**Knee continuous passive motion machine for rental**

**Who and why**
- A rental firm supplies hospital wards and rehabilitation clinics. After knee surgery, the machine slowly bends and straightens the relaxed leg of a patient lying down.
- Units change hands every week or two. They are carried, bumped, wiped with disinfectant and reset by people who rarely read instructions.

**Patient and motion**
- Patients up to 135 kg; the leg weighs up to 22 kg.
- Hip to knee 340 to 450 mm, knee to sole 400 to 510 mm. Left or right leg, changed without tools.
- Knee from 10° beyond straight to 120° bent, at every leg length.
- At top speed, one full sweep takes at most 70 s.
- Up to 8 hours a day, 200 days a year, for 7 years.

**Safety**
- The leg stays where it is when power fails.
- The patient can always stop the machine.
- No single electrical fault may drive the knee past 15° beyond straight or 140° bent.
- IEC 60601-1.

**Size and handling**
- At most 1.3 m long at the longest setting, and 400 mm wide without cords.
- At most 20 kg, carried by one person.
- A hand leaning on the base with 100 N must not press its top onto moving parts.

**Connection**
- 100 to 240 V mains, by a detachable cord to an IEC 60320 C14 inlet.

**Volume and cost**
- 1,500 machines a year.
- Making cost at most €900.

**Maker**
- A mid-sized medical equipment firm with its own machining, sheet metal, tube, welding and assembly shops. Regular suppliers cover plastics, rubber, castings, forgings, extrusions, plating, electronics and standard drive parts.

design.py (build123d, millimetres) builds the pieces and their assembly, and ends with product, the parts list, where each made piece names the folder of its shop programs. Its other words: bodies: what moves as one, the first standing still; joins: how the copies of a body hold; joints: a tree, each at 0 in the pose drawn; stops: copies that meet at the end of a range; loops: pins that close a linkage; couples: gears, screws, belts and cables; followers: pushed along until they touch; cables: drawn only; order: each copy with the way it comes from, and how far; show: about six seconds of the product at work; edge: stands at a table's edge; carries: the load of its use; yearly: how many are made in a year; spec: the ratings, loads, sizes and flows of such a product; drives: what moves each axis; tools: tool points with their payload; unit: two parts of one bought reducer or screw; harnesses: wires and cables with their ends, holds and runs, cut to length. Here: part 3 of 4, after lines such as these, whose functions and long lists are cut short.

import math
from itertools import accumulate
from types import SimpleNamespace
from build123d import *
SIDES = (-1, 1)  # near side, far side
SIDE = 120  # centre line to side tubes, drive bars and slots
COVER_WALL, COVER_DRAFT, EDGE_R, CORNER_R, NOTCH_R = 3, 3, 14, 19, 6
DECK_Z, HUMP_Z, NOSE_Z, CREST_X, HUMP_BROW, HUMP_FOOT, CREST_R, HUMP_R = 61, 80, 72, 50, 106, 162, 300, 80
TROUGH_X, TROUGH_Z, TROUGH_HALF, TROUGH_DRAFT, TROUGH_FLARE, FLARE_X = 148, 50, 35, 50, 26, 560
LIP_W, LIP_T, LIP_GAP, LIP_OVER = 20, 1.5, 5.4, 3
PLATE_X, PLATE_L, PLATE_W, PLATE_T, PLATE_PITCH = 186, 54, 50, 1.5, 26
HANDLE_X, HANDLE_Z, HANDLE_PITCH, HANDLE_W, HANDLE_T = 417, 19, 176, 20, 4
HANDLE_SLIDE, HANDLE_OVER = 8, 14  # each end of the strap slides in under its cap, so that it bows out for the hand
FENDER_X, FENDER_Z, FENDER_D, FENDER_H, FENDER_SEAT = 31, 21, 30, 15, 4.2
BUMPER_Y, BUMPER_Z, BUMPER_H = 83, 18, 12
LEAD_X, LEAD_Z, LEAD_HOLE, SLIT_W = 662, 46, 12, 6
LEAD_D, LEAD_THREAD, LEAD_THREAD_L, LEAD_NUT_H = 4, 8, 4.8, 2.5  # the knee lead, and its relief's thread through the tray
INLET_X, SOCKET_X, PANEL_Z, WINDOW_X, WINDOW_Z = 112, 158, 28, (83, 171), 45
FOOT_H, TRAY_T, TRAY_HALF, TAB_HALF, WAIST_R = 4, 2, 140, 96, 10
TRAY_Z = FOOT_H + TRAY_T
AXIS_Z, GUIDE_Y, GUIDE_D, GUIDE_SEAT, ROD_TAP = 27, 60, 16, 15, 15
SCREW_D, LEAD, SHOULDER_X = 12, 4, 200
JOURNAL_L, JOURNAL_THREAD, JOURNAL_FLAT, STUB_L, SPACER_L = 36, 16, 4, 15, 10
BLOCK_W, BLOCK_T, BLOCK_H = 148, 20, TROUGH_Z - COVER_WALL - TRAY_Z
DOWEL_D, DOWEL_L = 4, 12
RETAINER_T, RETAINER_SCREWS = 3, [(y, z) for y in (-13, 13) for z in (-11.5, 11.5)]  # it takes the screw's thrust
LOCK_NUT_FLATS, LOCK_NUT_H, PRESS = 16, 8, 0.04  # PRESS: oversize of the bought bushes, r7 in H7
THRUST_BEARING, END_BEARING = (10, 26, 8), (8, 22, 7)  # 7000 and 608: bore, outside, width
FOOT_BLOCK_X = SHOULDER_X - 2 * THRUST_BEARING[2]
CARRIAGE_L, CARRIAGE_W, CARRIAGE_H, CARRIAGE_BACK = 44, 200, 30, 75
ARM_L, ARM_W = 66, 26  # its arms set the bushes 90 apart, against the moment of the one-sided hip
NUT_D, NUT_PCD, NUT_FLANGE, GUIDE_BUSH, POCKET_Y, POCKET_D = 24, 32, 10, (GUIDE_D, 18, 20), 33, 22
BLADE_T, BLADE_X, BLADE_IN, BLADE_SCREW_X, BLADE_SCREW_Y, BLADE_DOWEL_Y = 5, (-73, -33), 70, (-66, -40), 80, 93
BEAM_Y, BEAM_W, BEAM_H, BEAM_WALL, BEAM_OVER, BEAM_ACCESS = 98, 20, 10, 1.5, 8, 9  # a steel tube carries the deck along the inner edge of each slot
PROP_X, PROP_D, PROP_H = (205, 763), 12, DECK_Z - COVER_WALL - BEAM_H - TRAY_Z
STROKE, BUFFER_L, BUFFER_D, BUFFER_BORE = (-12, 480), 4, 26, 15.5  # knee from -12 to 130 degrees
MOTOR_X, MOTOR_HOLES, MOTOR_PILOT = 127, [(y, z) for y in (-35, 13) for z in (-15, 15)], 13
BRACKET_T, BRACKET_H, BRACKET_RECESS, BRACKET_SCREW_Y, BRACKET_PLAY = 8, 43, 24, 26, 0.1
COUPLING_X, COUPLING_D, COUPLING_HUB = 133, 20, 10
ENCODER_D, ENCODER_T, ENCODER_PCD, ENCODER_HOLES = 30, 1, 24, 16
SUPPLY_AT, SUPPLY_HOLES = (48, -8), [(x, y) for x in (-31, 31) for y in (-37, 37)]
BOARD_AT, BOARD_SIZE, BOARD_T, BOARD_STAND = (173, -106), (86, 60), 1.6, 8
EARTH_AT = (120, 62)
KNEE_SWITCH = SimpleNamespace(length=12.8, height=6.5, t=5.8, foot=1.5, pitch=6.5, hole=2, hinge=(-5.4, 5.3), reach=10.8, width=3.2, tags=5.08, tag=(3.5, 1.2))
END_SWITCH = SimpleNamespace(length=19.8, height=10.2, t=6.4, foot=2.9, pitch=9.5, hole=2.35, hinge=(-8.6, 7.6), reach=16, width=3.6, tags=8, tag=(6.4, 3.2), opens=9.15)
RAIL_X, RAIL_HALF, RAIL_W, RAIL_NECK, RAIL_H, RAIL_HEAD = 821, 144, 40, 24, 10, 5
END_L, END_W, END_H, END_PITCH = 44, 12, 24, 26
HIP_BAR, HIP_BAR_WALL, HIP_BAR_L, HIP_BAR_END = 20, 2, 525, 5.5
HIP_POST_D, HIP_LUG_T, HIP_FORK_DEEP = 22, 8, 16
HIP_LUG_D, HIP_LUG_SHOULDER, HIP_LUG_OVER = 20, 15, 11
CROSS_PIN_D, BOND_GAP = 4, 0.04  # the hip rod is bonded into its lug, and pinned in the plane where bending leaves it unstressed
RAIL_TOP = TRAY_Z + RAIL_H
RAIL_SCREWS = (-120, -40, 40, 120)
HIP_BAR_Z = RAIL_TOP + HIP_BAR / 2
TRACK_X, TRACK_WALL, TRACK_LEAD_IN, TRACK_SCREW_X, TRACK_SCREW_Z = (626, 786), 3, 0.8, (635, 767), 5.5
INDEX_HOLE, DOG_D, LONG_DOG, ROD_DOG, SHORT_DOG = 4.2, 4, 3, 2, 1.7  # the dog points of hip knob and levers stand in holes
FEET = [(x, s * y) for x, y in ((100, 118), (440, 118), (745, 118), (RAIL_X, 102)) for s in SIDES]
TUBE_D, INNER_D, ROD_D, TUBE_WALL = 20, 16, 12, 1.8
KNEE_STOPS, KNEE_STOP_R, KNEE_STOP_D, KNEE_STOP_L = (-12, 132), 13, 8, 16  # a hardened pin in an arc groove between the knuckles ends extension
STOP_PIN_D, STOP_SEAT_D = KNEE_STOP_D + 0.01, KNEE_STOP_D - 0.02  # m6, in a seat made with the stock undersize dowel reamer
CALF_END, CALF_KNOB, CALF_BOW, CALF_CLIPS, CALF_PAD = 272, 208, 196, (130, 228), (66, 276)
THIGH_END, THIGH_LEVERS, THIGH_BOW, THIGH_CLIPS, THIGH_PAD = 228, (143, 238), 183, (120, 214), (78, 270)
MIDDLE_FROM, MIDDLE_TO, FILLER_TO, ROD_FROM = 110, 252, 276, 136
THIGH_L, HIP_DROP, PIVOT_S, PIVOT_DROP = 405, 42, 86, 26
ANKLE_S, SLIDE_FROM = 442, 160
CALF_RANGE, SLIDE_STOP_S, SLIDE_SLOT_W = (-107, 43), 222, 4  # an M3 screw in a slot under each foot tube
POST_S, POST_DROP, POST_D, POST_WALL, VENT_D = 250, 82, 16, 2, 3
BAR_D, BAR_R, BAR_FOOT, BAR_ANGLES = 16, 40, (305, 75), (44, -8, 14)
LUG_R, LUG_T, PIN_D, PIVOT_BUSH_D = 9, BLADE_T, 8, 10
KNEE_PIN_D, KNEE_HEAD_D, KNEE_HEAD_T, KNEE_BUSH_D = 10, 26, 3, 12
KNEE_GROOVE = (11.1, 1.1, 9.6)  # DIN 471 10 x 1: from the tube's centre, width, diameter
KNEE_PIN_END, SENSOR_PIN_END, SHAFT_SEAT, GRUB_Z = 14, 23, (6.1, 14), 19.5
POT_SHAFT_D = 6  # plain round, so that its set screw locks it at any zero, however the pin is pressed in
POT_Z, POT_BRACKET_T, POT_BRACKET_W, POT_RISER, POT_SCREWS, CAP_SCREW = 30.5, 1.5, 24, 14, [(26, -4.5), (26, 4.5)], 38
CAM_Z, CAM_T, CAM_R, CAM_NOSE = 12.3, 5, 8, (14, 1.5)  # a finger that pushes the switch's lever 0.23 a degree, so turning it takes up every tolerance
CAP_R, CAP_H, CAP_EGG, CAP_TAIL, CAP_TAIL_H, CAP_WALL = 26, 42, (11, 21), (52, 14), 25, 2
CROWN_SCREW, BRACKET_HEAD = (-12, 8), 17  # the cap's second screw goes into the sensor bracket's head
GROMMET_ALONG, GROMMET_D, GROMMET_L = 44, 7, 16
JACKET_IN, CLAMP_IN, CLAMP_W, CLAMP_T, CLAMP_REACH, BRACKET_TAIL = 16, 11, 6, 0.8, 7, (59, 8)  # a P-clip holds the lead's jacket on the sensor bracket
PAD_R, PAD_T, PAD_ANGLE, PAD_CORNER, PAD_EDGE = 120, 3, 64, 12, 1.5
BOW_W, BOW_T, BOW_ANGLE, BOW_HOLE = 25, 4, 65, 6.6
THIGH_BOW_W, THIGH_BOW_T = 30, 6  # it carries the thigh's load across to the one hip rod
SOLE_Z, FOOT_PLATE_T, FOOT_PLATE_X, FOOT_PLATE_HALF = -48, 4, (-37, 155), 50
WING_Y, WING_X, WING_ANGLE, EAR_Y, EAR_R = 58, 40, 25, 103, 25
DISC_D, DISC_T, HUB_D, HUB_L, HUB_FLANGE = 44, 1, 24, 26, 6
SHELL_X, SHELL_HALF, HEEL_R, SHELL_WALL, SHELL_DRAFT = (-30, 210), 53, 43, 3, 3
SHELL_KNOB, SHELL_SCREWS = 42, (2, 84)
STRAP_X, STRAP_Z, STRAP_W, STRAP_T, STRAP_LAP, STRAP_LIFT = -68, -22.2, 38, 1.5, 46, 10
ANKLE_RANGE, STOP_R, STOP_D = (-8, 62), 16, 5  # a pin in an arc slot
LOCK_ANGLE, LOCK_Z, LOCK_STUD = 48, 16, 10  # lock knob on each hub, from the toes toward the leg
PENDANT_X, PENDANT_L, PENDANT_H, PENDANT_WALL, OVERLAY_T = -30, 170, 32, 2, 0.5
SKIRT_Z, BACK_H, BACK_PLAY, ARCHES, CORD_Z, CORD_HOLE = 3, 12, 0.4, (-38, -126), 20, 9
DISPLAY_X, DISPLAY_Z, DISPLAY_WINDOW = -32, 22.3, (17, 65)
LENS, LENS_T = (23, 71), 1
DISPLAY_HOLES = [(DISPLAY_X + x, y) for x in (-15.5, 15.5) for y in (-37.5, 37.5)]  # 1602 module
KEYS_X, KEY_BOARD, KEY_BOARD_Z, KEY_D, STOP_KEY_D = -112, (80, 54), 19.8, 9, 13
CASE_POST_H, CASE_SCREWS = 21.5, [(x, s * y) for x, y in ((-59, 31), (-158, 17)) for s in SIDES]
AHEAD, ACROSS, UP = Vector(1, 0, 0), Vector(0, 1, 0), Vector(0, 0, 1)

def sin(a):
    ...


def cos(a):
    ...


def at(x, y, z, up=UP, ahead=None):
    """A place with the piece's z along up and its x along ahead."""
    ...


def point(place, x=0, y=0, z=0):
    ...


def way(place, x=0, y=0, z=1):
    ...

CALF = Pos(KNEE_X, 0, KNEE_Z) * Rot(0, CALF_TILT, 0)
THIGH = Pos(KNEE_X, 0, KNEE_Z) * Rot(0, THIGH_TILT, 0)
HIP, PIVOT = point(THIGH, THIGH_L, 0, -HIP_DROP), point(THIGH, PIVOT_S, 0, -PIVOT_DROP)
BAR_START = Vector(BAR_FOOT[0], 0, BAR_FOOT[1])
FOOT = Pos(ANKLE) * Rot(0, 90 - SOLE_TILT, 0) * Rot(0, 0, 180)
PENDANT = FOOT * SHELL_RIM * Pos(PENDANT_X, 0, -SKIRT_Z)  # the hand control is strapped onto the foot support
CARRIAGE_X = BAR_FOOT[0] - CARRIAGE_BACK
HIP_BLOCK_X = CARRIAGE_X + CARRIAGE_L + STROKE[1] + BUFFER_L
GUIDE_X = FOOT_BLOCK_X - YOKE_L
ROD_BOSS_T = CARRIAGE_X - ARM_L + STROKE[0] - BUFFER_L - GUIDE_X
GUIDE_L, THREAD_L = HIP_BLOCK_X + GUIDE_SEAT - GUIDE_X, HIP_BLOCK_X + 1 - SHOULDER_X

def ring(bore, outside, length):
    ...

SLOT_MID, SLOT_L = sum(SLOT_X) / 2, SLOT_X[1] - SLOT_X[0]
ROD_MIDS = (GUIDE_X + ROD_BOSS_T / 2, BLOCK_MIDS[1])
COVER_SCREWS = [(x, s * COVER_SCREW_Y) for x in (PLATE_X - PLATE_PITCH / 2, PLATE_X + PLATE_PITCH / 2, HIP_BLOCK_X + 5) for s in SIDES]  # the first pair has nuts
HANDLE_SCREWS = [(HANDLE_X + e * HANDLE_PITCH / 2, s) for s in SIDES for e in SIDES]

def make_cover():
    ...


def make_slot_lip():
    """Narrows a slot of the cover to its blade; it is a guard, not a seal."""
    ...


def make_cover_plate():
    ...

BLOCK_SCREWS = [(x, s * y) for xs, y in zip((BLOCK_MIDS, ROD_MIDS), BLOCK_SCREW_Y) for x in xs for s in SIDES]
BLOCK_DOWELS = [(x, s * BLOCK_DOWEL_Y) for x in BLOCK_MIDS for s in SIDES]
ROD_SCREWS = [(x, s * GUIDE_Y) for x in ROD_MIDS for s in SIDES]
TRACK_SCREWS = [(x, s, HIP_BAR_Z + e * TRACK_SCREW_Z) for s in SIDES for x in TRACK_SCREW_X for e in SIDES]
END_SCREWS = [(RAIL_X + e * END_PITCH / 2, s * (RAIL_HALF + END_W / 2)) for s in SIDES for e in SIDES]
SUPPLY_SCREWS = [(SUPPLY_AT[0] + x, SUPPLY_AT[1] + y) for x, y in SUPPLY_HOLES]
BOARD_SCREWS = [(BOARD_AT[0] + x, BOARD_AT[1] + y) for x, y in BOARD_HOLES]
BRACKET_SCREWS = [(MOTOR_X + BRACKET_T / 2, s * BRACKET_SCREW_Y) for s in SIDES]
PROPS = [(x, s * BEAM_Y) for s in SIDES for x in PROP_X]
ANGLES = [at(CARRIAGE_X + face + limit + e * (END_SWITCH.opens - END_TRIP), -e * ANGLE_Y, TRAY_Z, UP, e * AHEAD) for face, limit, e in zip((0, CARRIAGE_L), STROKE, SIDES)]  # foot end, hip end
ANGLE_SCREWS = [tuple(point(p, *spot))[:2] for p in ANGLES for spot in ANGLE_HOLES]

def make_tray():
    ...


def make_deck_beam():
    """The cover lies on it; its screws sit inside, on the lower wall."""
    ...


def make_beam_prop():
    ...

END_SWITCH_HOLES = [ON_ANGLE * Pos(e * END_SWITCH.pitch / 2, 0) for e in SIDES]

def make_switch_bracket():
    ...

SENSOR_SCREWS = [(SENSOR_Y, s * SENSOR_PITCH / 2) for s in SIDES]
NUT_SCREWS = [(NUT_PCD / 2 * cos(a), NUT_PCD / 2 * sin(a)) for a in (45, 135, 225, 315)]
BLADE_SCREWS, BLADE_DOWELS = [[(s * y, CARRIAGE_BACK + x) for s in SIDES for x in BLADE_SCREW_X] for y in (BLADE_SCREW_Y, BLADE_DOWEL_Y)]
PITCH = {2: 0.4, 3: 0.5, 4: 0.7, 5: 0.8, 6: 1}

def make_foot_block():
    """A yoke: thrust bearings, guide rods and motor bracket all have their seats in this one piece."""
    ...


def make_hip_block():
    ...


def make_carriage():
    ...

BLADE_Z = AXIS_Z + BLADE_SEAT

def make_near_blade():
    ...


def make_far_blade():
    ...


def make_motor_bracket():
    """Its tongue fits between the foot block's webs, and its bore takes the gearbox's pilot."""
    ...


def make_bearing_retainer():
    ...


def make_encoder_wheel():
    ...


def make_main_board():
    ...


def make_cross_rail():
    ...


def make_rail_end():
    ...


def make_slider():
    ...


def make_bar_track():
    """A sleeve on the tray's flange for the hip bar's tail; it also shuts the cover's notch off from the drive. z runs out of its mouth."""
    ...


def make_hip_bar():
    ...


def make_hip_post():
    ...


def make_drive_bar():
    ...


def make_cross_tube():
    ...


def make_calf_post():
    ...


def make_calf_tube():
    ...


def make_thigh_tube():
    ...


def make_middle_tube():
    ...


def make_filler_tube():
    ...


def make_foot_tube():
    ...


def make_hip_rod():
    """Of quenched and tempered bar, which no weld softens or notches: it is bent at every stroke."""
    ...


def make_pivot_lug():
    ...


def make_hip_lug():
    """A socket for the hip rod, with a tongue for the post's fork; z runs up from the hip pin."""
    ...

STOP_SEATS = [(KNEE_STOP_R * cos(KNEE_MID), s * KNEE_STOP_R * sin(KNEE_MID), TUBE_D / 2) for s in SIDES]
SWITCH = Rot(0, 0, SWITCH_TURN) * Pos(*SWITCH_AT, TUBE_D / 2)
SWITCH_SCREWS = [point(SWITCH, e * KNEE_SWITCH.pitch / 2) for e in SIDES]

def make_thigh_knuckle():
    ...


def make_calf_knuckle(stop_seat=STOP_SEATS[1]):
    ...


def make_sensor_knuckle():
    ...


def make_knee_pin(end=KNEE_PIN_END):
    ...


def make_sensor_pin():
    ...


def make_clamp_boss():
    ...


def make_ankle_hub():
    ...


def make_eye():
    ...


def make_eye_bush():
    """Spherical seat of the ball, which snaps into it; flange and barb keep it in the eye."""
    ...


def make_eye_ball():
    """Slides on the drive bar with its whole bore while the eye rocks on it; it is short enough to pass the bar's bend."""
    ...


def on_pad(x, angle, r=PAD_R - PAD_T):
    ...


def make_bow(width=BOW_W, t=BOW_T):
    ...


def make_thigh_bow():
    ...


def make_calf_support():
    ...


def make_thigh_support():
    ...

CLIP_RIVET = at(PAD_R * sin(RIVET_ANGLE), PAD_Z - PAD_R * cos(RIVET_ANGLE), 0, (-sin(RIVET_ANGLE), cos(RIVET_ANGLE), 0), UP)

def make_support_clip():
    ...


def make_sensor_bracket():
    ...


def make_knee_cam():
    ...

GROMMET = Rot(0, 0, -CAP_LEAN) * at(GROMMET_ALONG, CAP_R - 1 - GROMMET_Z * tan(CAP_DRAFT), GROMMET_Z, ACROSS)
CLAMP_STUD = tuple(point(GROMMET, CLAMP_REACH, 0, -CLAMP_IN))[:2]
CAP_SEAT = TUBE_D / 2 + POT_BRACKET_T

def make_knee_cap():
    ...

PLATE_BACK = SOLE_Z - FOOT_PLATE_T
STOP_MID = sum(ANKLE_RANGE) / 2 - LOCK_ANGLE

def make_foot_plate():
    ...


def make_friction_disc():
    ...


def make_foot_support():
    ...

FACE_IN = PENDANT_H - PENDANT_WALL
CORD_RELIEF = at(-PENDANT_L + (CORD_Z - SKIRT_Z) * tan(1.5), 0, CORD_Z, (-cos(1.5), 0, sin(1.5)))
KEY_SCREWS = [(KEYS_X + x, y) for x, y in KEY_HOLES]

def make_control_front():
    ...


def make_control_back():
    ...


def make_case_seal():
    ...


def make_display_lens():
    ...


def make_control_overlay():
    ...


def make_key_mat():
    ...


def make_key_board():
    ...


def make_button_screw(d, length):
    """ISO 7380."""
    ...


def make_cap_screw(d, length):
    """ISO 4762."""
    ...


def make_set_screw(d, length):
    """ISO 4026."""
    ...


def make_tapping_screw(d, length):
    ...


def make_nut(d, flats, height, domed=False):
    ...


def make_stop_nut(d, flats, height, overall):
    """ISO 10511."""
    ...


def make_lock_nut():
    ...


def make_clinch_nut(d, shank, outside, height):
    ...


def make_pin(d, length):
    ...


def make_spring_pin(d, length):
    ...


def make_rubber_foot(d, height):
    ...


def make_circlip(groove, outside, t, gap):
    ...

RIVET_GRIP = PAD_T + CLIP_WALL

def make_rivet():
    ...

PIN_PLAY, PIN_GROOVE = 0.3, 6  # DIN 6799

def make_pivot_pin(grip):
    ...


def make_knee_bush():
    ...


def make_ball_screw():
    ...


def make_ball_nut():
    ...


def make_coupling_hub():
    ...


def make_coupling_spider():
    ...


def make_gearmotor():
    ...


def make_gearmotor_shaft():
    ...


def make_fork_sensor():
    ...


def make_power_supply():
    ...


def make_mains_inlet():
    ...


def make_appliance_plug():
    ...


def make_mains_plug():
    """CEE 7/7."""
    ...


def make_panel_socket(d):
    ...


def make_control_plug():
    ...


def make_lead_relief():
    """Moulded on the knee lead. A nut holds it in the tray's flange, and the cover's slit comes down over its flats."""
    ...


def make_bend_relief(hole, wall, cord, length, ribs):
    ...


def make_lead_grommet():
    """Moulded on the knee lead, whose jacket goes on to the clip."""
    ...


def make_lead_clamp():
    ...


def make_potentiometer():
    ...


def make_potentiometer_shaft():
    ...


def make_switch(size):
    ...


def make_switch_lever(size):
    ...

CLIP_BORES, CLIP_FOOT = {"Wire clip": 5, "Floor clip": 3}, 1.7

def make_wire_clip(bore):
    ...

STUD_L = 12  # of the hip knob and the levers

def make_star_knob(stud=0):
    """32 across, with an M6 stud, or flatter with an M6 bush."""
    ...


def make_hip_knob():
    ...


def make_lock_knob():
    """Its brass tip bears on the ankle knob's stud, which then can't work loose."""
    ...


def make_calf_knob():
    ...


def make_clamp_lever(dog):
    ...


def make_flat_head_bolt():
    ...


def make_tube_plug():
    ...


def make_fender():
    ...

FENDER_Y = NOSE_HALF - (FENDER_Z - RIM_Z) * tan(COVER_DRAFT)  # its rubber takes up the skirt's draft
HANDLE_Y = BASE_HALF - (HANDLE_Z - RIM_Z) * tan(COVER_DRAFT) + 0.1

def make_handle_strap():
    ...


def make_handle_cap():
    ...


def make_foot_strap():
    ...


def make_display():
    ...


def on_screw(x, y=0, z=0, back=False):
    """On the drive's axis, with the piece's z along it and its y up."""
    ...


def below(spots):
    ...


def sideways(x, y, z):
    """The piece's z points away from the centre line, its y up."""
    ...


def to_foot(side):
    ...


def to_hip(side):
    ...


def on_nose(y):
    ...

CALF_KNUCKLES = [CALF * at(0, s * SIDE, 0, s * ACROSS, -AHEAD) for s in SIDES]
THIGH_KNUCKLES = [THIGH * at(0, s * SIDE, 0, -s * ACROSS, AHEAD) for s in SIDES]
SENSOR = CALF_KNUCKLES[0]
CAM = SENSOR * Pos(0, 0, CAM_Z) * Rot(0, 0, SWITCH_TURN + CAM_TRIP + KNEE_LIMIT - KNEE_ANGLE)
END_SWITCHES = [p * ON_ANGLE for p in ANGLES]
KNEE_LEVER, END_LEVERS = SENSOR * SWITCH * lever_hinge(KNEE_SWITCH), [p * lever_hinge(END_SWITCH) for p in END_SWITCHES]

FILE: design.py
PIVOTS = [at(p.X, s * SIDE, p.Z, -s * ACROSS) for p, s in ((BAR_START, -1), (BAR_START, 1), (PIVOT, -1), (PIVOT, 1), (HIP, 1))]
EYES = [CALF * at(-POST_S, s * SIDE, -POST_DROP, AHEAD) for s in SIDES]
BAR_RUN = Vector(cos(BAR_ANGLES[1]), 0, sin(BAR_ANGLES[1]))
ANKLES = [FOOT * at(0, s * EAR_Y, 0, s * ACROSS) for s in SIDES[::-1]]
HUBS = [p * Pos(0, 0, DISC_T) * Rot(0, 0, s * LOCK_ANGLE) for p, s in zip(ANKLES, SIDES)]
BOSSES = [*[to_foot(s) * Pos(CALF_KNOB, 0, TUBE_D / 2) for s in SIDES], *[to_hip(s) * Pos(THIGH_LEVERS[0], 0, TUBE_D / 2) for s in SIDES], to_hip(1) * Pos(THIGH_LEVERS[1], 0, INNER_D / 2)]
TUBE_STEP = (TUBE_D - INNER_D) / 2
PADS = [to_foot(0), to_hip(0)]
CLIPS = [pad * at(x, 0, 0, s * AHEAD, s * ACROSS) for pad, clips in zip(PADS, (CALF_CLIPS, THIGH_CLIPS)) for x in clips for s in SIDES]
SOLE = SOLE_Z + SHELL_WALL
SHAFT_GRUBS = [at(COUPLING_X + k * COUPLING_HUB, 0, AXIS_Z + 9) for k in (0.5, 2.5)]
ENCODER_X = FOOT_BLOCK_X - SPACER_L - ENCODER_T
INLET, CONTROL_SOCKET, LEAD_RELIEF = sideways(INLET_X, TRAY_HALF, PANEL_Z), sideways(SOCKET_X, TRAY_HALF, PANEL_Z), sideways(LEAD_X, -TRAY_HALF, LEAD_Z)
APPLIANCE_PLUG = INLET * Pos(-13.5, 0, 3)
MAINS_PLUG = at(312, -64, DECK_Z + 19.75, (-cos(25), sin(25), 0), (sin(25), cos(25), 0))
WIRE_CLIPS = {**{f"knee{k + 1}": at(262 + 118 * k, TRAY_T - TRAY_HALF, LEAD_Z - 1, ACROSS) for k in range(4)},
              **{name: at(ROD_MIDS[0], s * 50, TRAY_Z + BLOCK_H, UP, ACROSS) for name, s in zip(("hand1", "hand2"), SIDES)}, "supply": at(MOTOR_X - 18, -20, AXIS_Z + 20, UP, ACROSS)}
FLOOR_CLIPS = {f"hip{k + 1}": at(256 + 118 * k, -110, TRAY_Z) for k in range(5)}

if __name__ == "__main__":
    m3x5, m3x6, m3x8, m3x20, m4x10, m4x12, m4x16, m4x18, m5x10, m5x12 = [make_button_screw(*size) for size in ((3, 5), (3, 6), (3, 8), (3, 20), (4, 10), (4, 12), (4, 16), (4, 18), (5, 10), (5, 12))]

    def copies(piece, places):
        return [place * piece for place in places]

    assembly = Compound(children=[
        Pos(0, 0, FOOT_H) * make_tray(),  # Tray-1
        Location() * make_cover(),  # Cover-1
        *copies(make_slot_lip(), [Pos(SLOT_MID, s * SIDE, DECK_Z - COVER_WALL - LIP_T) for s in SIDES]),  # Slot lip
        Pos(PLATE_X, 0, TROUGH_Z) * make_cover_plate(),  # Cover plate-1
        *copies(m4x10, [Pos(x, y, TROUGH_Z + PLATE_T * (k < 4)) for k, (x, y) in enumerate(COVER_SCREWS)]),  # Cover screw
        *copies(make_nut(4, 7, 3.2), [at(x, y, TROUGH_Z - COVER_WALL, -UP) for x, y in COVER_SCREWS[:2]]),  # Plate nut
        *copies(make_rubber_foot(20, FOOT_H), [Pos(x, y, FOOT_H) for x, y in FEET + [(HIP.X, SIDE)]]),  # Rubber foot
        *copies(make_rubber_foot(20, BUMPER_H), [on_nose(s * BUMPER_Y) for s in SIDES]),  # Bumper
        *copies(ring(4, 7.1, 8), [sideways(x, s * (TRAY_HALF - TRAY_T), HANDLE_Z) for x, s in HANDLE_SCREWS]),  # Handle standoff
        *copies(make_handle_strap(), [sideways(HANDLE_X, s * HANDLE_Y, HANDLE_Z) for s in SIDES]),  # Handle strap
        *copies(make_handle_cap(), [sideways(x, s * HANDLE_Y, HANDLE_Z) for x, s in HANDLE_SCREWS]),  # Handle cap
        *copies(m4x16, [sideways(x, s * (HANDLE_Y + HANDLE_T + 1.5), HANDLE_Z) for x, s in HANDLE_SCREWS]),  # Handle screw
        *copies(ring(5, 7.1, 10), [sideways(FENDER_X, s * (TAB_HALF - TRAY_T), FENDER_Z) for s in SIDES]),  # Fender standoff
        *copies(make_fender(), [sideways(FENDER_X, s * FENDER_Y, FENDER_Z) for s in SIDES]),  # Fender
        *copies(m5x12, [sideways(FENDER_X, s * (FENDER_Y + FENDER_SEAT), FENDER_Z) for s in SIDES]),  # Fender screw
        *copies(make_bar_track(), [at(TRACK_X[1], s * SIDE, HIP_BAR_Z, AHEAD, s * ACROSS) for s in SIDES]),  # Bar track
        *copies(make_button_screw(5, 8), [sideways(x, s * TRAY_HALF, z) for x, s, z in TRACK_SCREWS]),  # Track screw
        on_screw(FOOT_BLOCK_X) * make_foot_block(),  # Foot block-1
        on_screw(HIP_BLOCK_X) * make_hip_block(),  # Hip block-1
        *copies(m5x12, below(BLOCK_SCREWS)),  # Block screw
        *copies(make_spring_pin(DOWEL_D, DOWEL_L), [Pos(x, y, FOOT_H) for x, y in BLOCK_DOWELS] + [at(CARRIAGE_X + x, y, BLADE_Z + BLADE_T, -UP) for y, x in BLADE_DOWELS]),  # Dowel
        *copies(make_pin(GUIDE_D - 0.02, GUIDE_L), [on_screw(GUIDE_X, s * GUIDE_Y) for s in SIDES]),  # Guide rod
        *copies(make_set_screw(5, 12), [at(x, y, AXIS_Z - GUIDE_D / 2 - 12, -UP) for x, y in ROD_SCREWS]),  # Rod set screw
        *copies(ring(BUFFER_BORE, BUFFER_D, BUFFER_L), [on_screw(GUIDE_X + ROD_BOSS_T, s * GUIDE_Y) for s in SIDES]),  # Foot buffer
        *copies(ring(BUFFER_BORE, BUFFER_D, BUFFER_L), [on_screw(HIP_BLOCK_X - BUFFER_L, s * GUIDE_Y) for s in SIDES]),  # Hip buffer
        on_screw(SHOULDER_X) * make_ball_screw(),  # Ball screw-1
        *copies(ring(THRUST_BEARING[0], 15.1, THRUST_BEARING[2]), [on_screw(SHOULDER_X - k * THRUST_BEARING[2]) for k in (1, 2)]),  # Thrust bearing inner
        *copies(ring(15.3, *THRUST_BEARING[1:]), [on_screw(SHOULDER_X - k * THRUST_BEARING[2]) for k in (1, 2)]),  # Thrust bearing outer
        on_screw(SHOULDER_X + THREAD_L) * ring(END_BEARING[0], 12.5, END_BEARING[2]),  # End bearing inner-1
        on_screw(SHOULDER_X + THREAD_L) * ring(12.7, *END_BEARING[1:]),  # End bearing outer-1
        on_screw(SHOULDER_X + THREAD_L + END_BEARING[2]) * make_circlip(7.6, 11, 0.8, 2),  # Screw circlip-1
        on_screw(FOOT_BLOCK_X - RETAINER_T) * make_bearing_retainer(),  # Bearing retainer-1
        *copies(m3x8, [on_screw(FOOT_BLOCK_X - 3, y, z, True) for y, z in SENSOR_SCREWS]),  # Sensor screw
        *copies(m3x8, [on_screw(FOOT_BLOCK_X - RETAINER_T, y, z, True) for y, z in RETAINER_SCREWS]),  # Retainer screw
        on_screw(FOOT_BLOCK_X - SPACER_L) * ring(10.2, 14, SPACER_L),  # Spacer-1
        on_screw(ENCODER_X) * make_encoder_wheel(),  # Encoder wheel-1
        on_screw(ENCODER_X - LOCK_NUT_H) * make_lock_nut(),  # Lock nut-1
        Pos(ENCODER_X - LOCK_NUT_H / 2, 0, AXIS_Z + JOURNAL_FLAT + 4.05) * make_set_screw(3, 4),  # Lock nut set screw-1
        *copies(make_coupling_hub(), [on_screw(COUPLING_X), on_screw(COUPLING_X + 3 * COUPLING_HUB, back=True)]),  # Coupling hub
        on_screw(COUPLING_X + COUPLING_HUB + 0.3) * make_coupling_spider(),  # Coupling spider-1
        *copies(make_set_screw(4, 6), SHAFT_GRUBS),  # Hub set screw
        on_screw(MOTOR_X) * make_gearmotor(),  # Gearmotor-1
        on_screw(MOTOR_X) * make_gearmotor_shaft(),  # Gearmotor shaft-1
        on_screw(MOTOR_X) * make_motor_bracket(),  # Motor bracket-1
        *copies(m4x12, [on_screw(MOTOR_X + BRACKET_T, y, z) for y, z in MOTOR_HOLES]),  # Motor screw
        *copies(m4x10, below(BRACKET_SCREWS)),  # Bracket screw
        on_screw(FOOT_BLOCK_X) * make_fork_sensor(),  # Fork sensor-1
        on_screw(CARRIAGE_X) * make_carriage(),  # Carriage-1
        on_screw(CARRIAGE_X) * make_ball_nut(),  # Ball nut-1
        *copies(m4x18, [on_screw(CARRIAGE_X - NUT_FLANGE, y, z, True) for y, z in NUT_SCREWS]),  # Nut screw
        *copies(ring(GUIDE_BUSH[0] + 0.06, GUIDE_BUSH[1] + PRESS, GUIDE_BUSH[2]), [on_screw(CARRIAGE_X + x, s * GUIDE_Y) for x in (CARRIAGE_L - GUIDE_BUSH[2], -ARM_L) for s in SIDES]),  # Guide bush
        Pos(BAR_FOOT[0], 0, BLADE_Z) * make_near_blade(),  # Near blade-1
        Pos(BAR_FOOT[0], 0, BLADE_Z) * make_far_blade(),  # Far blade-1
        *copies(make_button_screw(5, 16), [Pos(CARRIAGE_X + x, y, BLADE_Z + BLADE_T) for y, x in BLADE_SCREWS]),  # Blade screw
        *copies(make_beam_prop(), [Pos(x, y, TRAY_Z) for x, y in PROPS]),  # Beam prop
        *copies(m4x10, below(PROPS)),  # Prop screw
        *copies(make_deck_beam(), [Pos(0, s * BEAM_Y, TRAY_Z + PROP_H + BEAM_H / 2) for s in SIDES]),  # Deck beam
        *copies(m4x10, [Pos(x, y, TRAY_Z + PROP_H + BEAM_WALL) for x, y in PROPS]),  # Beam screw
        *copies(make_switch_bracket(), ANGLES),  # Switch bracket
        *copies(m3x5, below(ANGLE_SCREWS)),  # Switch bracket screw
        *copies(make_switch(END_SWITCH), END_SWITCHES),  # End switch
        *copies(make_switch_lever(END_SWITCH), END_LEVERS),  # End switch lever
        *copies(make_cap_screw(2, 8), [p * spot * Pos(0, 0, END_SWITCH.t) for p in ANGLES for spot in END_SWITCH_HOLES]),  # End switch screw
        Pos(*SUPPLY_AT, TRAY_Z) * make_power_supply(),  # Power supply-1
        *copies(m3x5, below(SUPPLY_SCREWS)),  # Supply screw
        Pos(*BOARD_AT, FOOT_H + BOARD_STAND) * make_main_board(),  # Main board-1
        *copies(ring(3, 4.2, BOARD_STAND), [Pos(x, y, FOOT_H) for x, y in BOARD_SCREWS]),  # Board standoff
        *copies(m3x6, [Pos(x, y, FOOT_H + BOARD_STAND + BOARD_T) for x, y in BOARD_SCREWS]),  # Board screw

        Pos(*EARTH_AT, FOOT_H) * make_pin(4, 12),  # Earth stud-1
        Pos(*EARTH_AT, TRAY_Z + 1.6) * make_stop_nut(4, 7, 3.2, 5),  # Earth nut-1
        INLET * make_mains_inlet(),  # Mains inlet-1
        APPLIANCE_PLUG * make_appliance_plug(),  # Appliance plug-1
        MAINS_PLUG * make_mains_plug(),  # Mains plug-1
        CONTROL_SOCKET * make_panel_socket(16),  # Control socket-1
        CONTROL_SOCKET * Pos(0, 0, -TRAY_T - 3) * make_nut(16, 19, 3),  # Control socket nut-1
        CONTROL_SOCKET * make_control_plug(),  # Control plug-1
        LEAD_RELIEF * make_lead_relief(),  # Lead relief-1
        LEAD_RELIEF * Pos(0, 0, -TRAY_T - LEAD_NUT_H) * make_nut(LEAD_THREAD, 11, LEAD_NUT_H),  # Lead relief nut-1
        *copies(make_wire_clip(CLIP_BORES["Wire clip"]), WIRE_CLIPS.values()),  # Wire clip
        *copies(make_wire_clip(CLIP_BORES["Floor clip"]), FLOOR_CLIPS.values()),  # Floor clip
        Pos(RAIL_X, 0, TRAY_Z) * make_cross_rail(),  # Cross rail-1
        *copies(m5x10, below([(RAIL_X, y) for y in RAIL_SCREWS])),  # Rail screw
        *copies(make_rail_end(), [Pos(RAIL_X, s * (RAIL_HALF + END_W / 2), TRAY_Z) for s in SIDES]),  # Rail end
        *copies(m4x10, below(END_SCREWS)),  # End screw
        *copies(make_button_screw(4, 20), [sideways(RAIL_X, s * (RAIL_HALF + END_W), TRAY_Z + RAIL_H / 2) for s in SIDES]),  # End face screw
        Pos(RAIL_X, SIDE, TRAY_Z) * make_slider(),  # Slider-1
        Pos(RAIL_X, SIDE, RAIL_TOP + HIP_BAR + STUD_L) * make_hip_knob(),  # Hip knob-1
        Pos(HIP.X, SIDE, HIP_BAR_Z) * make_hip_bar(),  # Hip bar-1
        Pos(HIP.X, SIDE, FOOT_H) * make_hip_post(),  # Hip post-1
        to_hip(1) * make_hip_rod(),  # Hip rod-1
        *copies(make_pivot_lug(), [to_hip(s) * at(PIVOT_S, LUG_T / 2, -PIVOT_DROP, -ACROSS) for s in SIDES]),  # Pivot lug
        to_hip(1) * Pos(THIGH_L, 0, -HIP_DROP) * make_hip_lug(),  # Hip lug-1
        to_hip(1) * at(THIGH_L, -HIP_LUG_D / 2, 0, ACROSS) * make_spring_pin(CROSS_PIN_D, HIP_LUG_D),  # Cross pin-1
        *copies(ring(PIN_D + 0.04, PIVOT_BUSH_D + PRESS, LUG_T), [p * Pos(0, 0, -LUG_T / 2) for p in PIVOTS[:4]]),  # Pivot bush
        PIVOTS[4] * Pos(0, 0, -HIP_LUG_T / 2) * ring(PIN_D + 0.04, PIVOT_BUSH_D + PRESS, HIP_LUG_T),  # Hip bush-1
        *copies(make_pivot_pin(BAR_D), PIVOTS[:4]),  # Pivot pin
        PIVOTS[4] * make_pivot_pin(HIP_POST_D),  # Hip pin-1
        *copies(make_circlip(PIN_GROOVE, 12, 0.7, 5.2), [p * Pos(0, 0, grip / 2 + PIN_PLAY + 0.02) for p, grip in zip(PIVOTS, 4 * [BAR_D] + [HIP_POST_D])]),  # Pin clip
        *copies(make_drive_bar(), [at(BAR_START.X, s * SIDE, BAR_START.Z, -ACROSS) for s in SIDES]),  # Drive bar
        *copies(make_thigh_tube(), map(to_hip, SIDES)),  # Thigh tube
        to_hip(1) * make_middle_tube(),  # Middle tube-1
        to_hip(-1) * make_filler_tube(),  # Filler tube-1
        to_hip(-1) * at(FILLER_TO, 0, 0, AHEAD) * make_tube_plug(),  # Tube plug-1
        *copies(make_thigh_knuckle(), THIGH_KNUCKLES),  # Thigh knuckle
        SENSOR * make_sensor_knuckle(),  # Sensor knuckle-1
        CALF_KNUCKLES[1] * make_calf_knuckle(),  # Calf knuckle-1
        *copies(make_calf_tube(), map(to_foot, SIDES)),  # Calf tube
        *copies(make_clamp_boss(), BOSSES),  # Clamp boss
        *copies(make_calf_knob(), [p * Pos(0, 0, 10 - TUBE_STEP) for p in BOSSES[:2]]),  # Calf knob
        *copies(make_clamp_lever(SHORT_DOG), [p * Pos(0, 0, STUD_L - TUBE_STEP) * Rot(0, 0, a) for p, a in zip(BOSSES[2:], (15, 155))]),  # Clamp lever
        BOSSES[4] * Pos(0, 0, STUD_L - TUBE_STEP) * Rot(0, 0, 155) * make_clamp_lever(ROD_DOG),  # Rod lever-1
        PADS[0] * Pos(CALF_BOW, 0, 0) * make_bow(),  # Bow-1
        PADS[1] * Pos(THIGH_BOW, 0, 0) * make_thigh_bow(),  # Thigh bow-1
        *copies(make_calf_post(), [CALF * at(-POST_S, s * SIDE, 0, AHEAD, -UP) for s in SIDES]),  # Calf post
        *copies(make_eye(), [p * Rot(0, 180, 0) for p in EYES]),  # Eye
        *copies(make_eye_bush(), EYES),  # Eye bush
        *copies(make_eye_ball(), [at(*point(p), BAR_RUN, ACROSS) for p in EYES]),  # Eye ball
        CALF * at(-POST_S, 0, -POST_DROP, AHEAD) * make_cross_tube(),  # Cross tube-1
        SENSOR * make_sensor_pin(),  # Sensor pin-1
        CALF_KNUCKLES[1] * make_knee_pin(),  # Knee pin-1
        *copies(make_knee_bush(), [p * Pos(0, 0, TUBE_D / 2) for p in CALF_KNUCKLES]),  # Knee bush
        *copies(ring(10.2, 16, 1), [p * Pos(0, 0, -0.5) for p in CALF_KNUCKLES]),  # Knee shim
        *copies(make_pin(STOP_PIN_D, KNEE_STOP_L), [p * Pos(spot) * Pos(0, 0, -KNEE_STOP_L) for p, spot in zip(CALF_KNUCKLES, STOP_SEATS)]),  # Knee stop pin
        *copies(make_circlip(KNEE_GROOVE[2], 13.4, 1, 2.4), [p * Pos(0, 0, KNEE_GROOVE[0] + 0.05) for p in CALF_KNUCKLES]),  # Knee circlip
        CAM * make_knee_cam(),  # Knee cam-1
        CAM * at(0, KNEE_PIN_D / 2 + 4, CAM_T / 2, ACROSS) * make_set_screw(3, 4),  # Cam set screw-1
        SENSOR * SWITCH * make_switch(KNEE_SWITCH),  # Knee switch-1
        KNEE_LEVER * make_switch_lever(KNEE_SWITCH),  # Knee switch lever-1
        *copies(make_cap_screw(2, 10), [SENSOR * Pos(p + UP * KNEE_SWITCH.t) for p in SWITCH_SCREWS]),  # Switch screw
        SENSOR * Pos(0, 0, TUBE_D / 2) * make_sensor_bracket(),  # Sensor bracket-1
        *copies(m3x6, [SENSOR * Pos(x, y, TUBE_D / 2 + POT_BRACKET_T) for x, y in POT_SCREWS]),  # Sensor bracket screw
        SENSOR * Pos(0, 0, POT_Z) * make_potentiometer(),  # Potentiometer-1
        SENSOR * Pos(0, 0, POT_Z) * make_potentiometer_shaft(),  # Potentiometer shaft-1
        SENSOR * Pos(0, 0, POT_Z - POT_BRACKET_T - 2) * make_nut(7, 10, 2),  # Potentiometer nut-1
        SENSOR * at(0, -POT_SHAFT_D / 2 - 4, GRUB_Z, -ACROSS) * make_set_screw(3, 4),  # Sensor set screw-1
        SENSOR * make_knee_cap(),  # Knee cap-1
        SENSOR * Pos(CAP_SCREW, 0, CAP_TAIL_H) * m3x20,  # Cap screw-1
        SENSOR * Pos(*CROWN_SCREW, CAP_H) * make_button_screw(3, 16),  # Crown screw-1
        SENSOR * GROMMET * make_lead_grommet(),  # Lead grommet-1
        SENSOR * GROMMET * Pos(0, 0, -CLAMP_IN) * make_lead_clamp(),  # Lead clamp-1
        SENSOR * Pos(*CLAMP_STUD, TUBE_D / 2) * make_pin(3, 8),  # Lead clamp stud-1
        SENSOR * Pos(*CLAMP_STUD, CAP_SEAT + 2 * CLAMP_T) * make_stop_nut(3, 5.5, 2.4, 4),  # Lead clamp nut-1
        PADS[0] * make_calf_support(),  # Calf support-1
        PADS[1] * make_thigh_support(),  # Thigh support-1
        *copies(make_support_clip(), CLIPS),  # Support clip
        *copies(make_rivet(), [p * CLIP_RIVET * Pos(0, 0, PAD_T) for p in CLIPS]),  # Rivet
        *copies(make_flat_head_bolt(), [PADS[0] * on_pad(CALF_BOW, 0), PADS[1] * on_pad(THIGH_BOW, 0), FOOT * Pos(SHELL_KNOB, 0, SOLE - 0.04)]),  # Support bolt
        *copies(make_star_knob(), [p * Rot(180, 0, 0) for p in (PADS[0] * on_pad(CALF_BOW, 0, PAD_R + BOW_T), PADS[1] * on_pad(THIGH_BOW, 0, PAD_R + THIGH_BOW_T), FOOT * Pos(SHELL_KNOB, 0, PLATE_BACK))]),  # Support knob
        *copies(make_foot_tube(), [CALF * at(-ANKLE_S, s * SIDE, 0, ACROSS) for s in SIDES]),  # Foot tube
        *copies(make_button_screw(3, 4), [to_foot(s) * at(SLIDE_STOP_S, 0, -TUBE_D / 2, -UP) for s in SIDES]),  # Slide stop screw
        *copies(make_ankle_hub(), HUBS),  # Ankle hub
        *copies(make_friction_disc(), [p * Rot(0, 0, -s * STOP_MID) for p, s in zip(ANKLES, SIDES)]),  # Friction disc
        *copies(make_spring_pin(STOP_D, 10), [p * Pos(STOP_R, 0, HUB_FLANGE - 10) for p in HUBS]),  # Stop pin
        *copies(make_clinch_nut(6, 8.75, 11, 4), [p * at(0, 0, -FOOT_PLATE_T, -UP) for p in ANKLES]),  # Ankle nut
        *copies(make_star_knob(35), [p * Pos(0, 0, DISC_T + HUB_L) for p in ANKLES]),  # Ankle knob
        *copies(make_lock_knob(), [p * at(3 + LOCK_STUD, 0, LOCK_Z, AHEAD) for p in HUBS]),  # Lock knob
        FOOT * Pos(0, 0, PLATE_BACK) * make_foot_plate(),  # Foot plate-1
        FOOT * make_foot_support(),  # Foot support-1
        *copies(make_button_screw(4, 8), [FOOT * Pos(x, 0, SOLE_Z) for x in SHELL_SCREWS]),  # Sole screw
        *copies(make_nut(4, 7, 3.2, True), [FOOT * at(x, 0, PLATE_BACK, -UP) for x in SHELL_SCREWS]),  # Dome nut
        PENDANT * Pos(STRAP_X, 0, 0) * make_foot_strap(),  # Foot strap-1
        PENDANT * make_control_front(),  # Control front-1
        PENDANT * make_control_back(),  # Control back-1
        PENDANT * Pos(0, 0, BACK_H) * make_case_seal(),  # Case seal-1
        PENDANT * Pos(DISPLAY_X, 0, PENDANT_H - LENS_T) * make_display_lens(),  # Display lens-1
        PENDANT * Pos(0, 0, PENDANT_H) * make_control_overlay(),  # Control overlay-1
        PENDANT * Pos(KEYS_X, 0, FACE_IN - 1) * make_key_mat(),  # Key mat-1
        PENDANT * Pos(KEYS_X, 0, KEY_BOARD_Z) * make_key_board(),  # Key board-1
        PENDANT * Pos(0, 0, DISPLAY_Z) * make_display(),  # Display-1
        *copies(make_tapping_screw(2.2, 6.5), [PENDANT * at(x, y, z, -UP) for spots, z in ((KEY_SCREWS, KEY_BOARD_Z), (DISPLAY_HOLES, DISPLAY_Z - 1.6)) for x, y in spots]),  # Control board screw
        *copies(make_tapping_screw(2.9, 9.5), [PENDANT * at(x, y, CASE_POST_H - PENDANT_WALL, -UP) for x, y in CASE_SCREWS]),  # Case screw
        PENDANT * CORD_RELIEF * make_bend_relief(CORD_HOLE, PENDANT_WALL, 5, 42, 7),  # Cord relief-1
    ])


# ---- Product


def each(name, *numbers):
    """each("Pin", 3) names Pin-1 to Pin-3; each("Pin", 2, 3) names Pin-2 to Pin-3."""
    return [f"{name}-{k}" for k in range(numbers[0] if len(numbers) > 1 else 1, numbers[-1] + 1)]


def one(*names):
    return [f"{name}-1" for name in names]


def thread(male, d, start, end, spots=((0, 0),), pitch=None):
    return [{"male": male, "d": d, "pitch": pitch or PITCH[d], "from": [x, y, start], "to": [x, y, end]} for x, y in spots]


def unit(name, material, finish, grams, **more):
    return {"bought": name, "material": material, "finish": finish, "grams": grams, **more}


def put(names, side=None, travel=None, **more):
    return {"put": [names] if isinstance(names, str) else names, **({"from": side, "travel": travel or 40} if side else {}), **more}


def pairs(first, second, kind):
    return [[a, b, kind] for a, b in zip(first, second * len(first))]


STEEL, STRONG_STEEL, ALLOY, SHEET_ALLOY = "mild steel S235", "structural steel S355", "aluminium 6061-T6", "aluminium 5052-H32"
IVORY, TEAL, BLACK = "#ebe8dc plastic", "#2fa8b0 plastic", "black plastic"
MADE = [
    ("ABS V0", IVORY, ["Cover"]), ("ABS", IVORY, ["Knee cap"]), ("ABS", BLACK, ["Control front"]), ("ABS", "#9a9280 plastic", ["Control back"]),
    ("PP", TEAL, ["Calf support", "Thigh support", "Foot support"]), ("PA6", BLACK, ["Support clip", "Eye bush"]), ("acetal (POM)", BLACK, ["Eye ball"]),
    ("PC", "#8fd3cf plastic", ["Control overlay"]), ("PC", "clear", ["Display lens"]), ("silicone", "#e4e6e2 plastic", ["Key mat", "Case seal"]), ("FR4", "green", ["Main board", "Key board"]),
    ("rubber EPDM", "black rubber", ["Slot lip"]), ("rubber NBR", "black rubber", ["Friction disc"]),
    (SHEET_ALLOY, "aluminium", ["Tray"]), (SHEET_ALLOY, "#94938f paint", ["Foot plate"]),
    (ALLOY, "aluminium", ["Foot block", "Hip block", "Motor bracket", "Carriage", "Rail end", "Cross rail", "Slider", "Bar track", "Beam prop"]),
    ("stainless steel 304", "stainless steel", ["Cover plate", "Encoder wheel"]),
    (STRONG_STEEL, "zinc steel", ["Near blade", "Far blade", "Knee cam"]), (STEEL, "zinc steel", ["Bearing retainer", "Sensor bracket", "Switch bracket", "Deck beam"]),  # the blades are of S355MC, for their tight bend
    ("alloy steel 42CrMo4", "blackened steel", ["Knee pin", "Sensor pin"]), ("cast steel", "chrome", ["Thigh knuckle", "Calf knuckle", "Sensor knuckle"]),
    ("alloy steel 42CrMo4", "chrome", ["Hip rod"]),
    (STRONG_STEEL, "chrome", ["Drive bar", "Middle tube", "Hip bar", "Pivot lug", "Hip lug", "Thigh tube", "Filler tube", "Calf tube", "Bow", "Thigh bow", "Foot tube", "Ankle hub"]),
    (STEEL, "chrome", ["Hip post", "Clamp boss", "Calf post", "Eye", "Cross tube"]),
]
STANDARD = {  # the screws and set screws of drive, tracks, deck beams, end switches, slide stops and knee sensor go in with medium threadlocker
    "Cover screw": "ISO7380 M4x10", "Handle screw": "ISO7380 M4x16", "Block screw": "ISO7380 M5x12", "Sensor screw": "ISO7380 M3x8", "Retainer screw": "ISO7380 M3x8",
    "Motor screw": "ISO7380 M4x12", "Bracket screw": "ISO7380 M4x10", "Nut screw": "ISO7380 M4x18", "Blade screw": "ISO7380 M5x16", "Supply screw": "ISO7380 M3x5",
    "Board screw": "ISO7380 M3x6", "Rail screw": "ISO7380 M5x10", "End screw": "ISO7380 M4x10", "Sensor bracket screw": "ISO7380 M3x6", "Cap screw": "ISO7380 M3x20",
    "Sole screw": "ISO7380 M4x8", "Hub set screw": "ISO4026 M4x6", "Sensor set screw": "ISO4026 M3x4", "Control board screw": "TAPPING 2.2x6.5", "Case screw": "TAPPING 2.9x9.5",
    "Track screw": "ISO7380 M5x8", "Fender screw": "ISO7380 M5x12", "Lock nut set screw": "ISO4026 M3x4", "Rod set screw": "ISO4026 M5x12", "Cam set screw": "ISO4026 M3x4",
    "End face screw": "ISO7380 M4x20", "Slide stop screw": "ISO7380 M3x4", "Switch screw": "ISO4762 M2x10", "Crown screw": "ISO7380 M3x16",
    "Prop screw": "ISO7380 M4x10", "Beam screw": "ISO7380 M4x10", "Switch bracket screw": "ISO7380 M3x5", "End switch screw": "ISO4762 M2x8", "Lead clamp stud": "STUD M3x8", "Lead clamp nut": "ISO10511 M3",
    "Earth nut": "ISO10511 M4", "Dome nut": "DIN1587 M4", "Plate nut": "ISO4032 M4", "Ankle nut": "CLINCH M6", "Earth stud": "STUD M4x12",
    "Handle standoff": "STANDOFF M4x8", "Fender standoff": "STANDOFF M5x10", "Board standoff": "STANDOFF M3x8", "Rivet": f"RIVET 4x{RIVET_GRIP}", "Pin clip": f"DIN6799 {PIN_GROOVE}",
    "Rubber foot": "FOOT 20x4", "Bumper": f"FOOT 20x{BUMPER_H}", "End bearing inner": "BEARING 608", "End bearing outer": "BEARING 608",
}
BALL_SCREW = f"ball screw and nut {SCREW_D} x {LEAD}, thread {THREAD_L:g} long"
GEARMOTOR = "DC motor with self-locking worm gear, type 5840-555, 24 V, 128 rpm at 1 N m, 1.8 A, D shaft 8"
THRUST_PAIR = "angular contact ball bearing 7000, {} x {} x {}, 30 degrees, one of a pair matched for light preload back to back".format(*THRUST_BEARING)
COUPLING, POT = "jaw coupling 20 x 30, bores 8, 5 N m", "rotary potentiometer 16 mm, 10k linear, 300 degrees, conductive plastic, round shaft 6 x 20, M7"
HANDLE = f"strap handle 206 long, steel core that slides {HANDLE_SLIDE} at each end, with end caps"
SMALL_MICROSWITCH, MICROSWITCH = [f"limit microswitch {size} with hinged lever and solder tags, changeover, gold contacts, 0.1 A 30 V" for size in ("13 x 6", "20 x 10")]
WRAPPED = "mild steel strip with sintered bronze and PTFE lining"
BOUGHT = {
    "Ball screw": unit(BALL_SCREW, "bearing steel", "bright steel", 505, threads=thread(True, 10, -JOURNAL_L, JOURNAL_THREAD - JOURNAL_L, pitch=1)),
    "Ball nut": unit(BALL_SCREW, "bearing steel", "grey steel", 137),
    "Thrust bearing inner": unit(THRUST_PAIR, "bearing steel", "bright steel", 6),
    "Thrust bearing outer": unit(THRUST_PAIR, "bearing steel", "bright steel", 13),
    "Gearmotor": unit(GEARMOTOR, "zinc alloy", "zinc alloy", 460, threads=thread(False, 4, 0, -6, MOTOR_HOLES)),
    "Gearmotor shaft": unit(GEARMOTOR, "steel", "steel", 19),
    "Coupling hub": unit(COUPLING, "aluminium", "aluminium", 8, threads=[{"male": False, "d": 4, "pitch": PITCH[4], "from": [0, COUPLING_D / 2, COUPLING_HUB / 2], "to": [0, 3.5, COUPLING_HUB / 2]}]),
    "Coupling spider": unit(COUPLING, "TPU", "red plastic", 2),
    "Guide rod": unit(f"hardened and ground shaft {GUIDE_D} h6 x {GUIDE_L:g}", "hardened shaft steel", "bright steel", 1010),
    "Guide bush": unit("wrapped composite bush {} x {} x {}".format(*GUIDE_BUSH), WRAPPED, "tin-plated steel", 8),
    "Pivot bush": unit(f"wrapped composite bush {PIN_D} x {PIVOT_BUSH_D} x {LUG_T}", WRAPPED, "tin-plated steel", 1.1),
    "Hip bush": unit(f"wrapped composite bush {PIN_D} x {PIVOT_BUSH_D} x {HIP_LUG_T}", WRAPPED, "tin-plated steel", 1.7),
    "Knee bush": unit("flanged plain bush 10 x 12 x 10, flange 18, plastic", "filled pa6 with solid lubricant", "dark grey plastic", 0.7),
    "Knee shim": unit("PTFE thrust washer 10 x 16 x 1", "PTFE", "white plastic", 0.3),
    "Knee circlip": unit("shaft circlip DIN 471 10 x 1, groove 9.6 x 1.1", "spring steel", "blackened steel", 0.4, flexible=True),
    "Screw circlip": unit("shaft circlip DIN 471 8 x 0.8, groove 7.6 x 0.9", "spring steel", "blackened steel", 0.2, flexible=True),
    "Pivot pin": unit(f"clevis pin {PIN_D} x {BAR_D + 2} with groove, hardened and ground", "steel C45", "nickel", 9),
    "Hip pin": unit(f"clevis pin {PIN_D} x {HIP_POST_D + 2} with groove, hardened and ground", "steel C45", "nickel", 11),
    "Stop pin": unit(f"slotted spring pin ISO 8752, {STOP_D} x 10", "spring steel", "blackened steel", 1),
    "Cross pin": unit(f"slotted spring pin ISO 8752, {CROSS_PIN_D} x {HIP_LUG_D}", "spring steel", "blackened steel", 1.2),
    "Dowel": unit(f"slotted spring pin ISO 8752, {DOWEL_D} x {DOWEL_L}", "spring steel", "blackened steel", 0.7),
    "Knee stop pin": unit(f"hardened dowel pin {KNEE_STOP_D} m6 x {KNEE_STOP_L}, DIN 6325", "bearing steel, hardened", "bright steel", 6.3),
    "Foot buffer": unit(f"polyurethane buffer ring {BUFFER_BORE} x {BUFFER_D} x {BUFFER_L}, 90 Shore A", "TPU", "red plastic", 1.6),
    "Hip buffer": unit(f"rubber buffer ring {BUFFER_BORE} x {BUFFER_D} x {BUFFER_L}", "rubber NBR", "black rubber", 1.6),
    "Spacer": unit("spacer sleeve 10.2 x 14 x 10", "steel", "zinc steel", 6),
    "Fork sensor": unit("slotted optical sensor 5 V, 4 mm gap, with leads", "PC", BLACK, 3),
    "Power supply": unit("enclosed medical power supply 100-240 V to 24 V 50 W, 2.2 A, 99 x 82 x 30", "aluminium", "aluminium", 230, threads=thread(False, 3, 0, 4, SUPPLY_HOLES)),
    "Mains inlet": unit("IEC appliance inlet with two-pole switch and two fuses, C14, 10 A, snap-in, 2 mm, prewired, fuse T1A in each pole", "pa6", BLACK, 28),
    "Appliance plug": unit("IEC C13 plug moulded on the mains cord", "pvc", BLACK, 25),
    "Mains plug": unit("European mains plug CEE 7/7, 10 A, moulded on the mains cord", "pvc", BLACK, 45),
    "Control socket": unit("circular panel socket M16, 6 pins, 4 A", "zinc alloy", "nickel", 9, threads=thread(True, 16, 0, -8, pitch=1)),
    "Control socket nut": unit("panel nut M16 x 1", "brass", "nickel", 3, threads=thread(False, 16, 0, 3, pitch=1)),
    "Control plug": unit("circular plug M16, 6 pins, moulded on the part-coiled cord 6 x 0.14", "pvc", BLACK, 16),
    "Lead relief": unit(f"angled bend relief with threaded bush M{LEAD_THREAD} x 1, moulded on the coiled lead 5 x 0.14", "TPU", BLACK, 5, threads=thread(True, LEAD_THREAD, -1, -LEAD_THREAD_L, pitch=1)),
    "Lead relief nut": unit(f"panel nut M{LEAD_THREAD} x 1", "brass", "nickel", 1.2, threads=thread(False, LEAD_THREAD, 0, LEAD_NUT_H, pitch=1)),
    "Lead grommet": unit(f"grooved bend relief, slot {GROMMET_D}, moulded on the coiled lead 5 x 0.14", "TPU", BLACK, 1.4),
    "Lead clamp": unit(f"P-clip cable clamp for a cord of {LEAD_D}, screw hole M3", "pa6", BLACK, 0.2),
    "Cord relief": unit("snap-in bend relief, hole 9, cord 5", "TPU", BLACK, 3),
    **{name: unit(f"self-adhesive cable clip {bore} mm", "pa6", "white plastic", bore / 10, flexible=True) for name, bore in CLIP_BORES.items()},
    "Potentiometer": unit(POT, "zinc steel", "zinc steel", 6.5, threads=thread(True, 7, -1, -7, pitch=0.75)),
    "Potentiometer shaft": unit(POT, "aluminium", "aluminium", 1.6),
    "Potentiometer nut": unit("panel nut M7 x 0.75", "brass", "nickel", 0.8, threads=thread(False, 7, 0, 2, pitch=0.75)),
    "Knee switch": unit(SMALL_MICROSWITCH, "pbt", BLACK, 0.5),
    "Knee switch lever": unit(SMALL_MICROSWITCH, "stainless steel 304", "stainless steel", 0.1),
    "End switch": unit(MICROSWITCH, "pbt", BLACK, 1.6),
    "End switch lever": unit(MICROSWITCH, "stainless steel 304", "stainless steel", 0.15),
    "Display": unit("character LCD module 1602 with I2C adapter, 80 x 36, 5 V", "FR4", "#4c5f3c plastic", 35),
    "Handle strap": unit(HANDLE, "rubber", "black rubber", 35),
    "Handle cap": unit(HANDLE, "steel", "chrome", 12),
    "Fender": unit("rubber foot 30 x 15 with moulded-in washer, screw hole M5", "rubber", "black rubber", 11),
    "Lock nut": unit("bearing lock nut M10 x 1, 16 x 8, tapped M3 for a set screw", "steel", "blackened steel", 9,
                     threads=thread(False, 10, 0, LOCK_NUT_H, pitch=1) + [{"male": False, "d": 3, "pitch": PITCH[3], "from": [0, LOCK_NUT_FLATS / 2, LOCK_NUT_H / 2], "to": [0, 4.7, LOCK_NUT_H / 2]}]),
    "Hip knob": unit("star knob 32, M6x12 stud with dog point 4 x 3", "pa6, glass-filled, steel stud", BLACK, 15, threads=thread(True, 6, 0, -STUD_L)),
    "Ankle knob": unit("star knob 32, M6x35 stud, DIN 6336", "steel stud, pa6 grip", BLACK, 20, threads=thread(True, 6, 0, -35)),
    "Support knob": unit("low lobed hand nut 32 with M6 brass bush", "pa6, glass-filled", BLACK, 10, threads=thread(False, 6, 0, 12)),
    "Calf knob": unit("knurled knob 38, M6x10 stud, polished", "aluminium", "chrome", 35, threads=thread(True, 6, 0, -10)),
    "Clamp lever": unit("ratchet clamp handle 45 long, M6x12 stud with short dog point", "zinc die casting", "black powder coat", 36, threads=thread(True, 6, 0, -STUD_L)),
    "Rod lever": unit(f"ratchet clamp handle 45 long, M6x12 stud with dog point {DOG_D} x {ROD_DOG}", "zinc die casting", "black powder coat", 36, threads=thread(True, 6, 0, -STUD_L)),
    "Lock knob": unit(f"tall knurled knob 12, M5x{LOCK_STUD} stud with brass tip", "steel stud, pa6 grip", BLACK, 8, threads=thread(True, 5, 0, -LOCK_STUD)),
    "Support bolt": unit("flat-head bolt M6 x 16 with ribbed neck", "stainless steel 304", "stainless steel", 4.5, threads=thread(True, 6, -2.6, -16)),
    "Tube plug": unit("tube end plug for tube dia. 16 x 1-2", "LDPE", BLACK, 1.5),
    "Foot strap": unit("hook-and-loop strap 38 x 420", "fabric", "black fabric", 17, flexible=True),
}

FOOTWARD, HIPWARD, CALF_UP, THIGH_UP = way(CALF, -1, 0, 0), way(THIGH, 1, 0, 0), way(CALF), way(THIGH)
SOLE_UP, FACE_UP = way(FOOT), way(PENDANT)
HAND_CONTROL = one("Control front", "Control back", "Control overlay", "Key mat", "Key board", "Display", "Display lens", "Case seal", "Cord relief") + each("Control board screw", 8) + each("Case screw", 4)
BLADES, OUTER_KNUCKLES = one("Near blade", "Far blade"), one("Sensor knuckle", "Calf knuckle")

BODIES = {
    "base": one("Tray"),
    "screw": one("Ball screw", "End bearing inner", "Screw circlip", "Spacer", "Encoder wheel", "Lock nut", "Lock nut set screw", "Coupling spider", "Gearmotor shaft") + each("Thrust bearing inner", 2) + each("Coupling hub", 2) + each("Hub set screw", 2),
    "carriage": one("Carriage", "Ball nut") + BLADES + each("Nut screw", 4) + each("Guide bush", 4) + each("Blade screw", 4) + each("Dowel", 5, 8) + each("Pivot bush", 2),
    "near bar": ["Drive bar-1", "Pivot pin-1", "Pivot pin-3", "Pin clip-1", "Pin clip-3"],
    "far bar": ["Drive bar-2", "Pivot pin-2", "Pivot pin-4", "Pin clip-2", "Pin clip-4"],
    "near eye": ["Eye ball-1"],
    "far eye": ["Eye ball-2"],
    "hip bar": ["Hip bar-1", "Hip post-1", "Rubber foot-9", "Hip pin-1", "Pin clip-5"],
    "hip rod": one("Hip rod", "Hip lug", "Cross pin", "Hip bush"),
    "thigh": [c for n in ("Thigh tube", "Thigh knuckle", "Pivot lug", "Knee shim", "Knee circlip") for c in each(n, 2)] + each("Pivot bush", 3, 4) + each("Clamp boss", 3, 5) + each("Clamp lever", 2)
    + one("Middle tube", "Filler tube", "Tube plug", "Sensor pin", "Knee pin", "Potentiometer shaft", "Sensor set screw", "Knee cam", "Cam set screw", "Thigh support", "Thigh bow") + ["Support bolt-2", "Support knob-2"] + each("Support clip", 5, 8) + each("Rivet", 5, 8),
    "calf": [c for n in ("Calf tube", "Clamp boss", "Calf post", "Eye", "Eye bush", "Knee bush", "Knee stop pin", "Sensor bracket screw", "Switch screw", "Slide stop screw") for c in each(n, 2)] + each("Support clip", 4) + each("Rivet", 4)
    + OUTER_KNUCKLES + one("Bow", "Cross tube", "Sensor bracket", "Potentiometer", "Potentiometer nut", "Knee switch", "Knee cap", "Cap screw", "Crown screw", "Lead grommet", "Lead clamp", "Lead clamp stud", "Lead clamp nut", "Calf support", "Support bolt", "Support knob"),
    "limit switch": ["Knee switch lever-1"],
    "foot end switch": ["End switch lever-1"],
    "hip end switch": ["End switch lever-2"],
    "foot slide": each("Foot tube", 2) + each("Ankle hub", 2) + each("Stop pin", 2) + each("Lock knob", 2),
    "foot": [c for n in ("Friction disc", "Ankle nut", "Ankle knob", "Sole screw", "Dome nut") for c in each(n, 2)] + one("Foot plate", "Foot support", "Foot strap") + ["Support bolt-3", "Support knob-3"] + HAND_CONTROL,
    "hip knob": ["Hip knob-1"],
    "rod lever": ["Rod lever-1"],
    "near calf knob": ["Calf knob-1"],
    "far calf knob": ["Calf knob-2"],
}
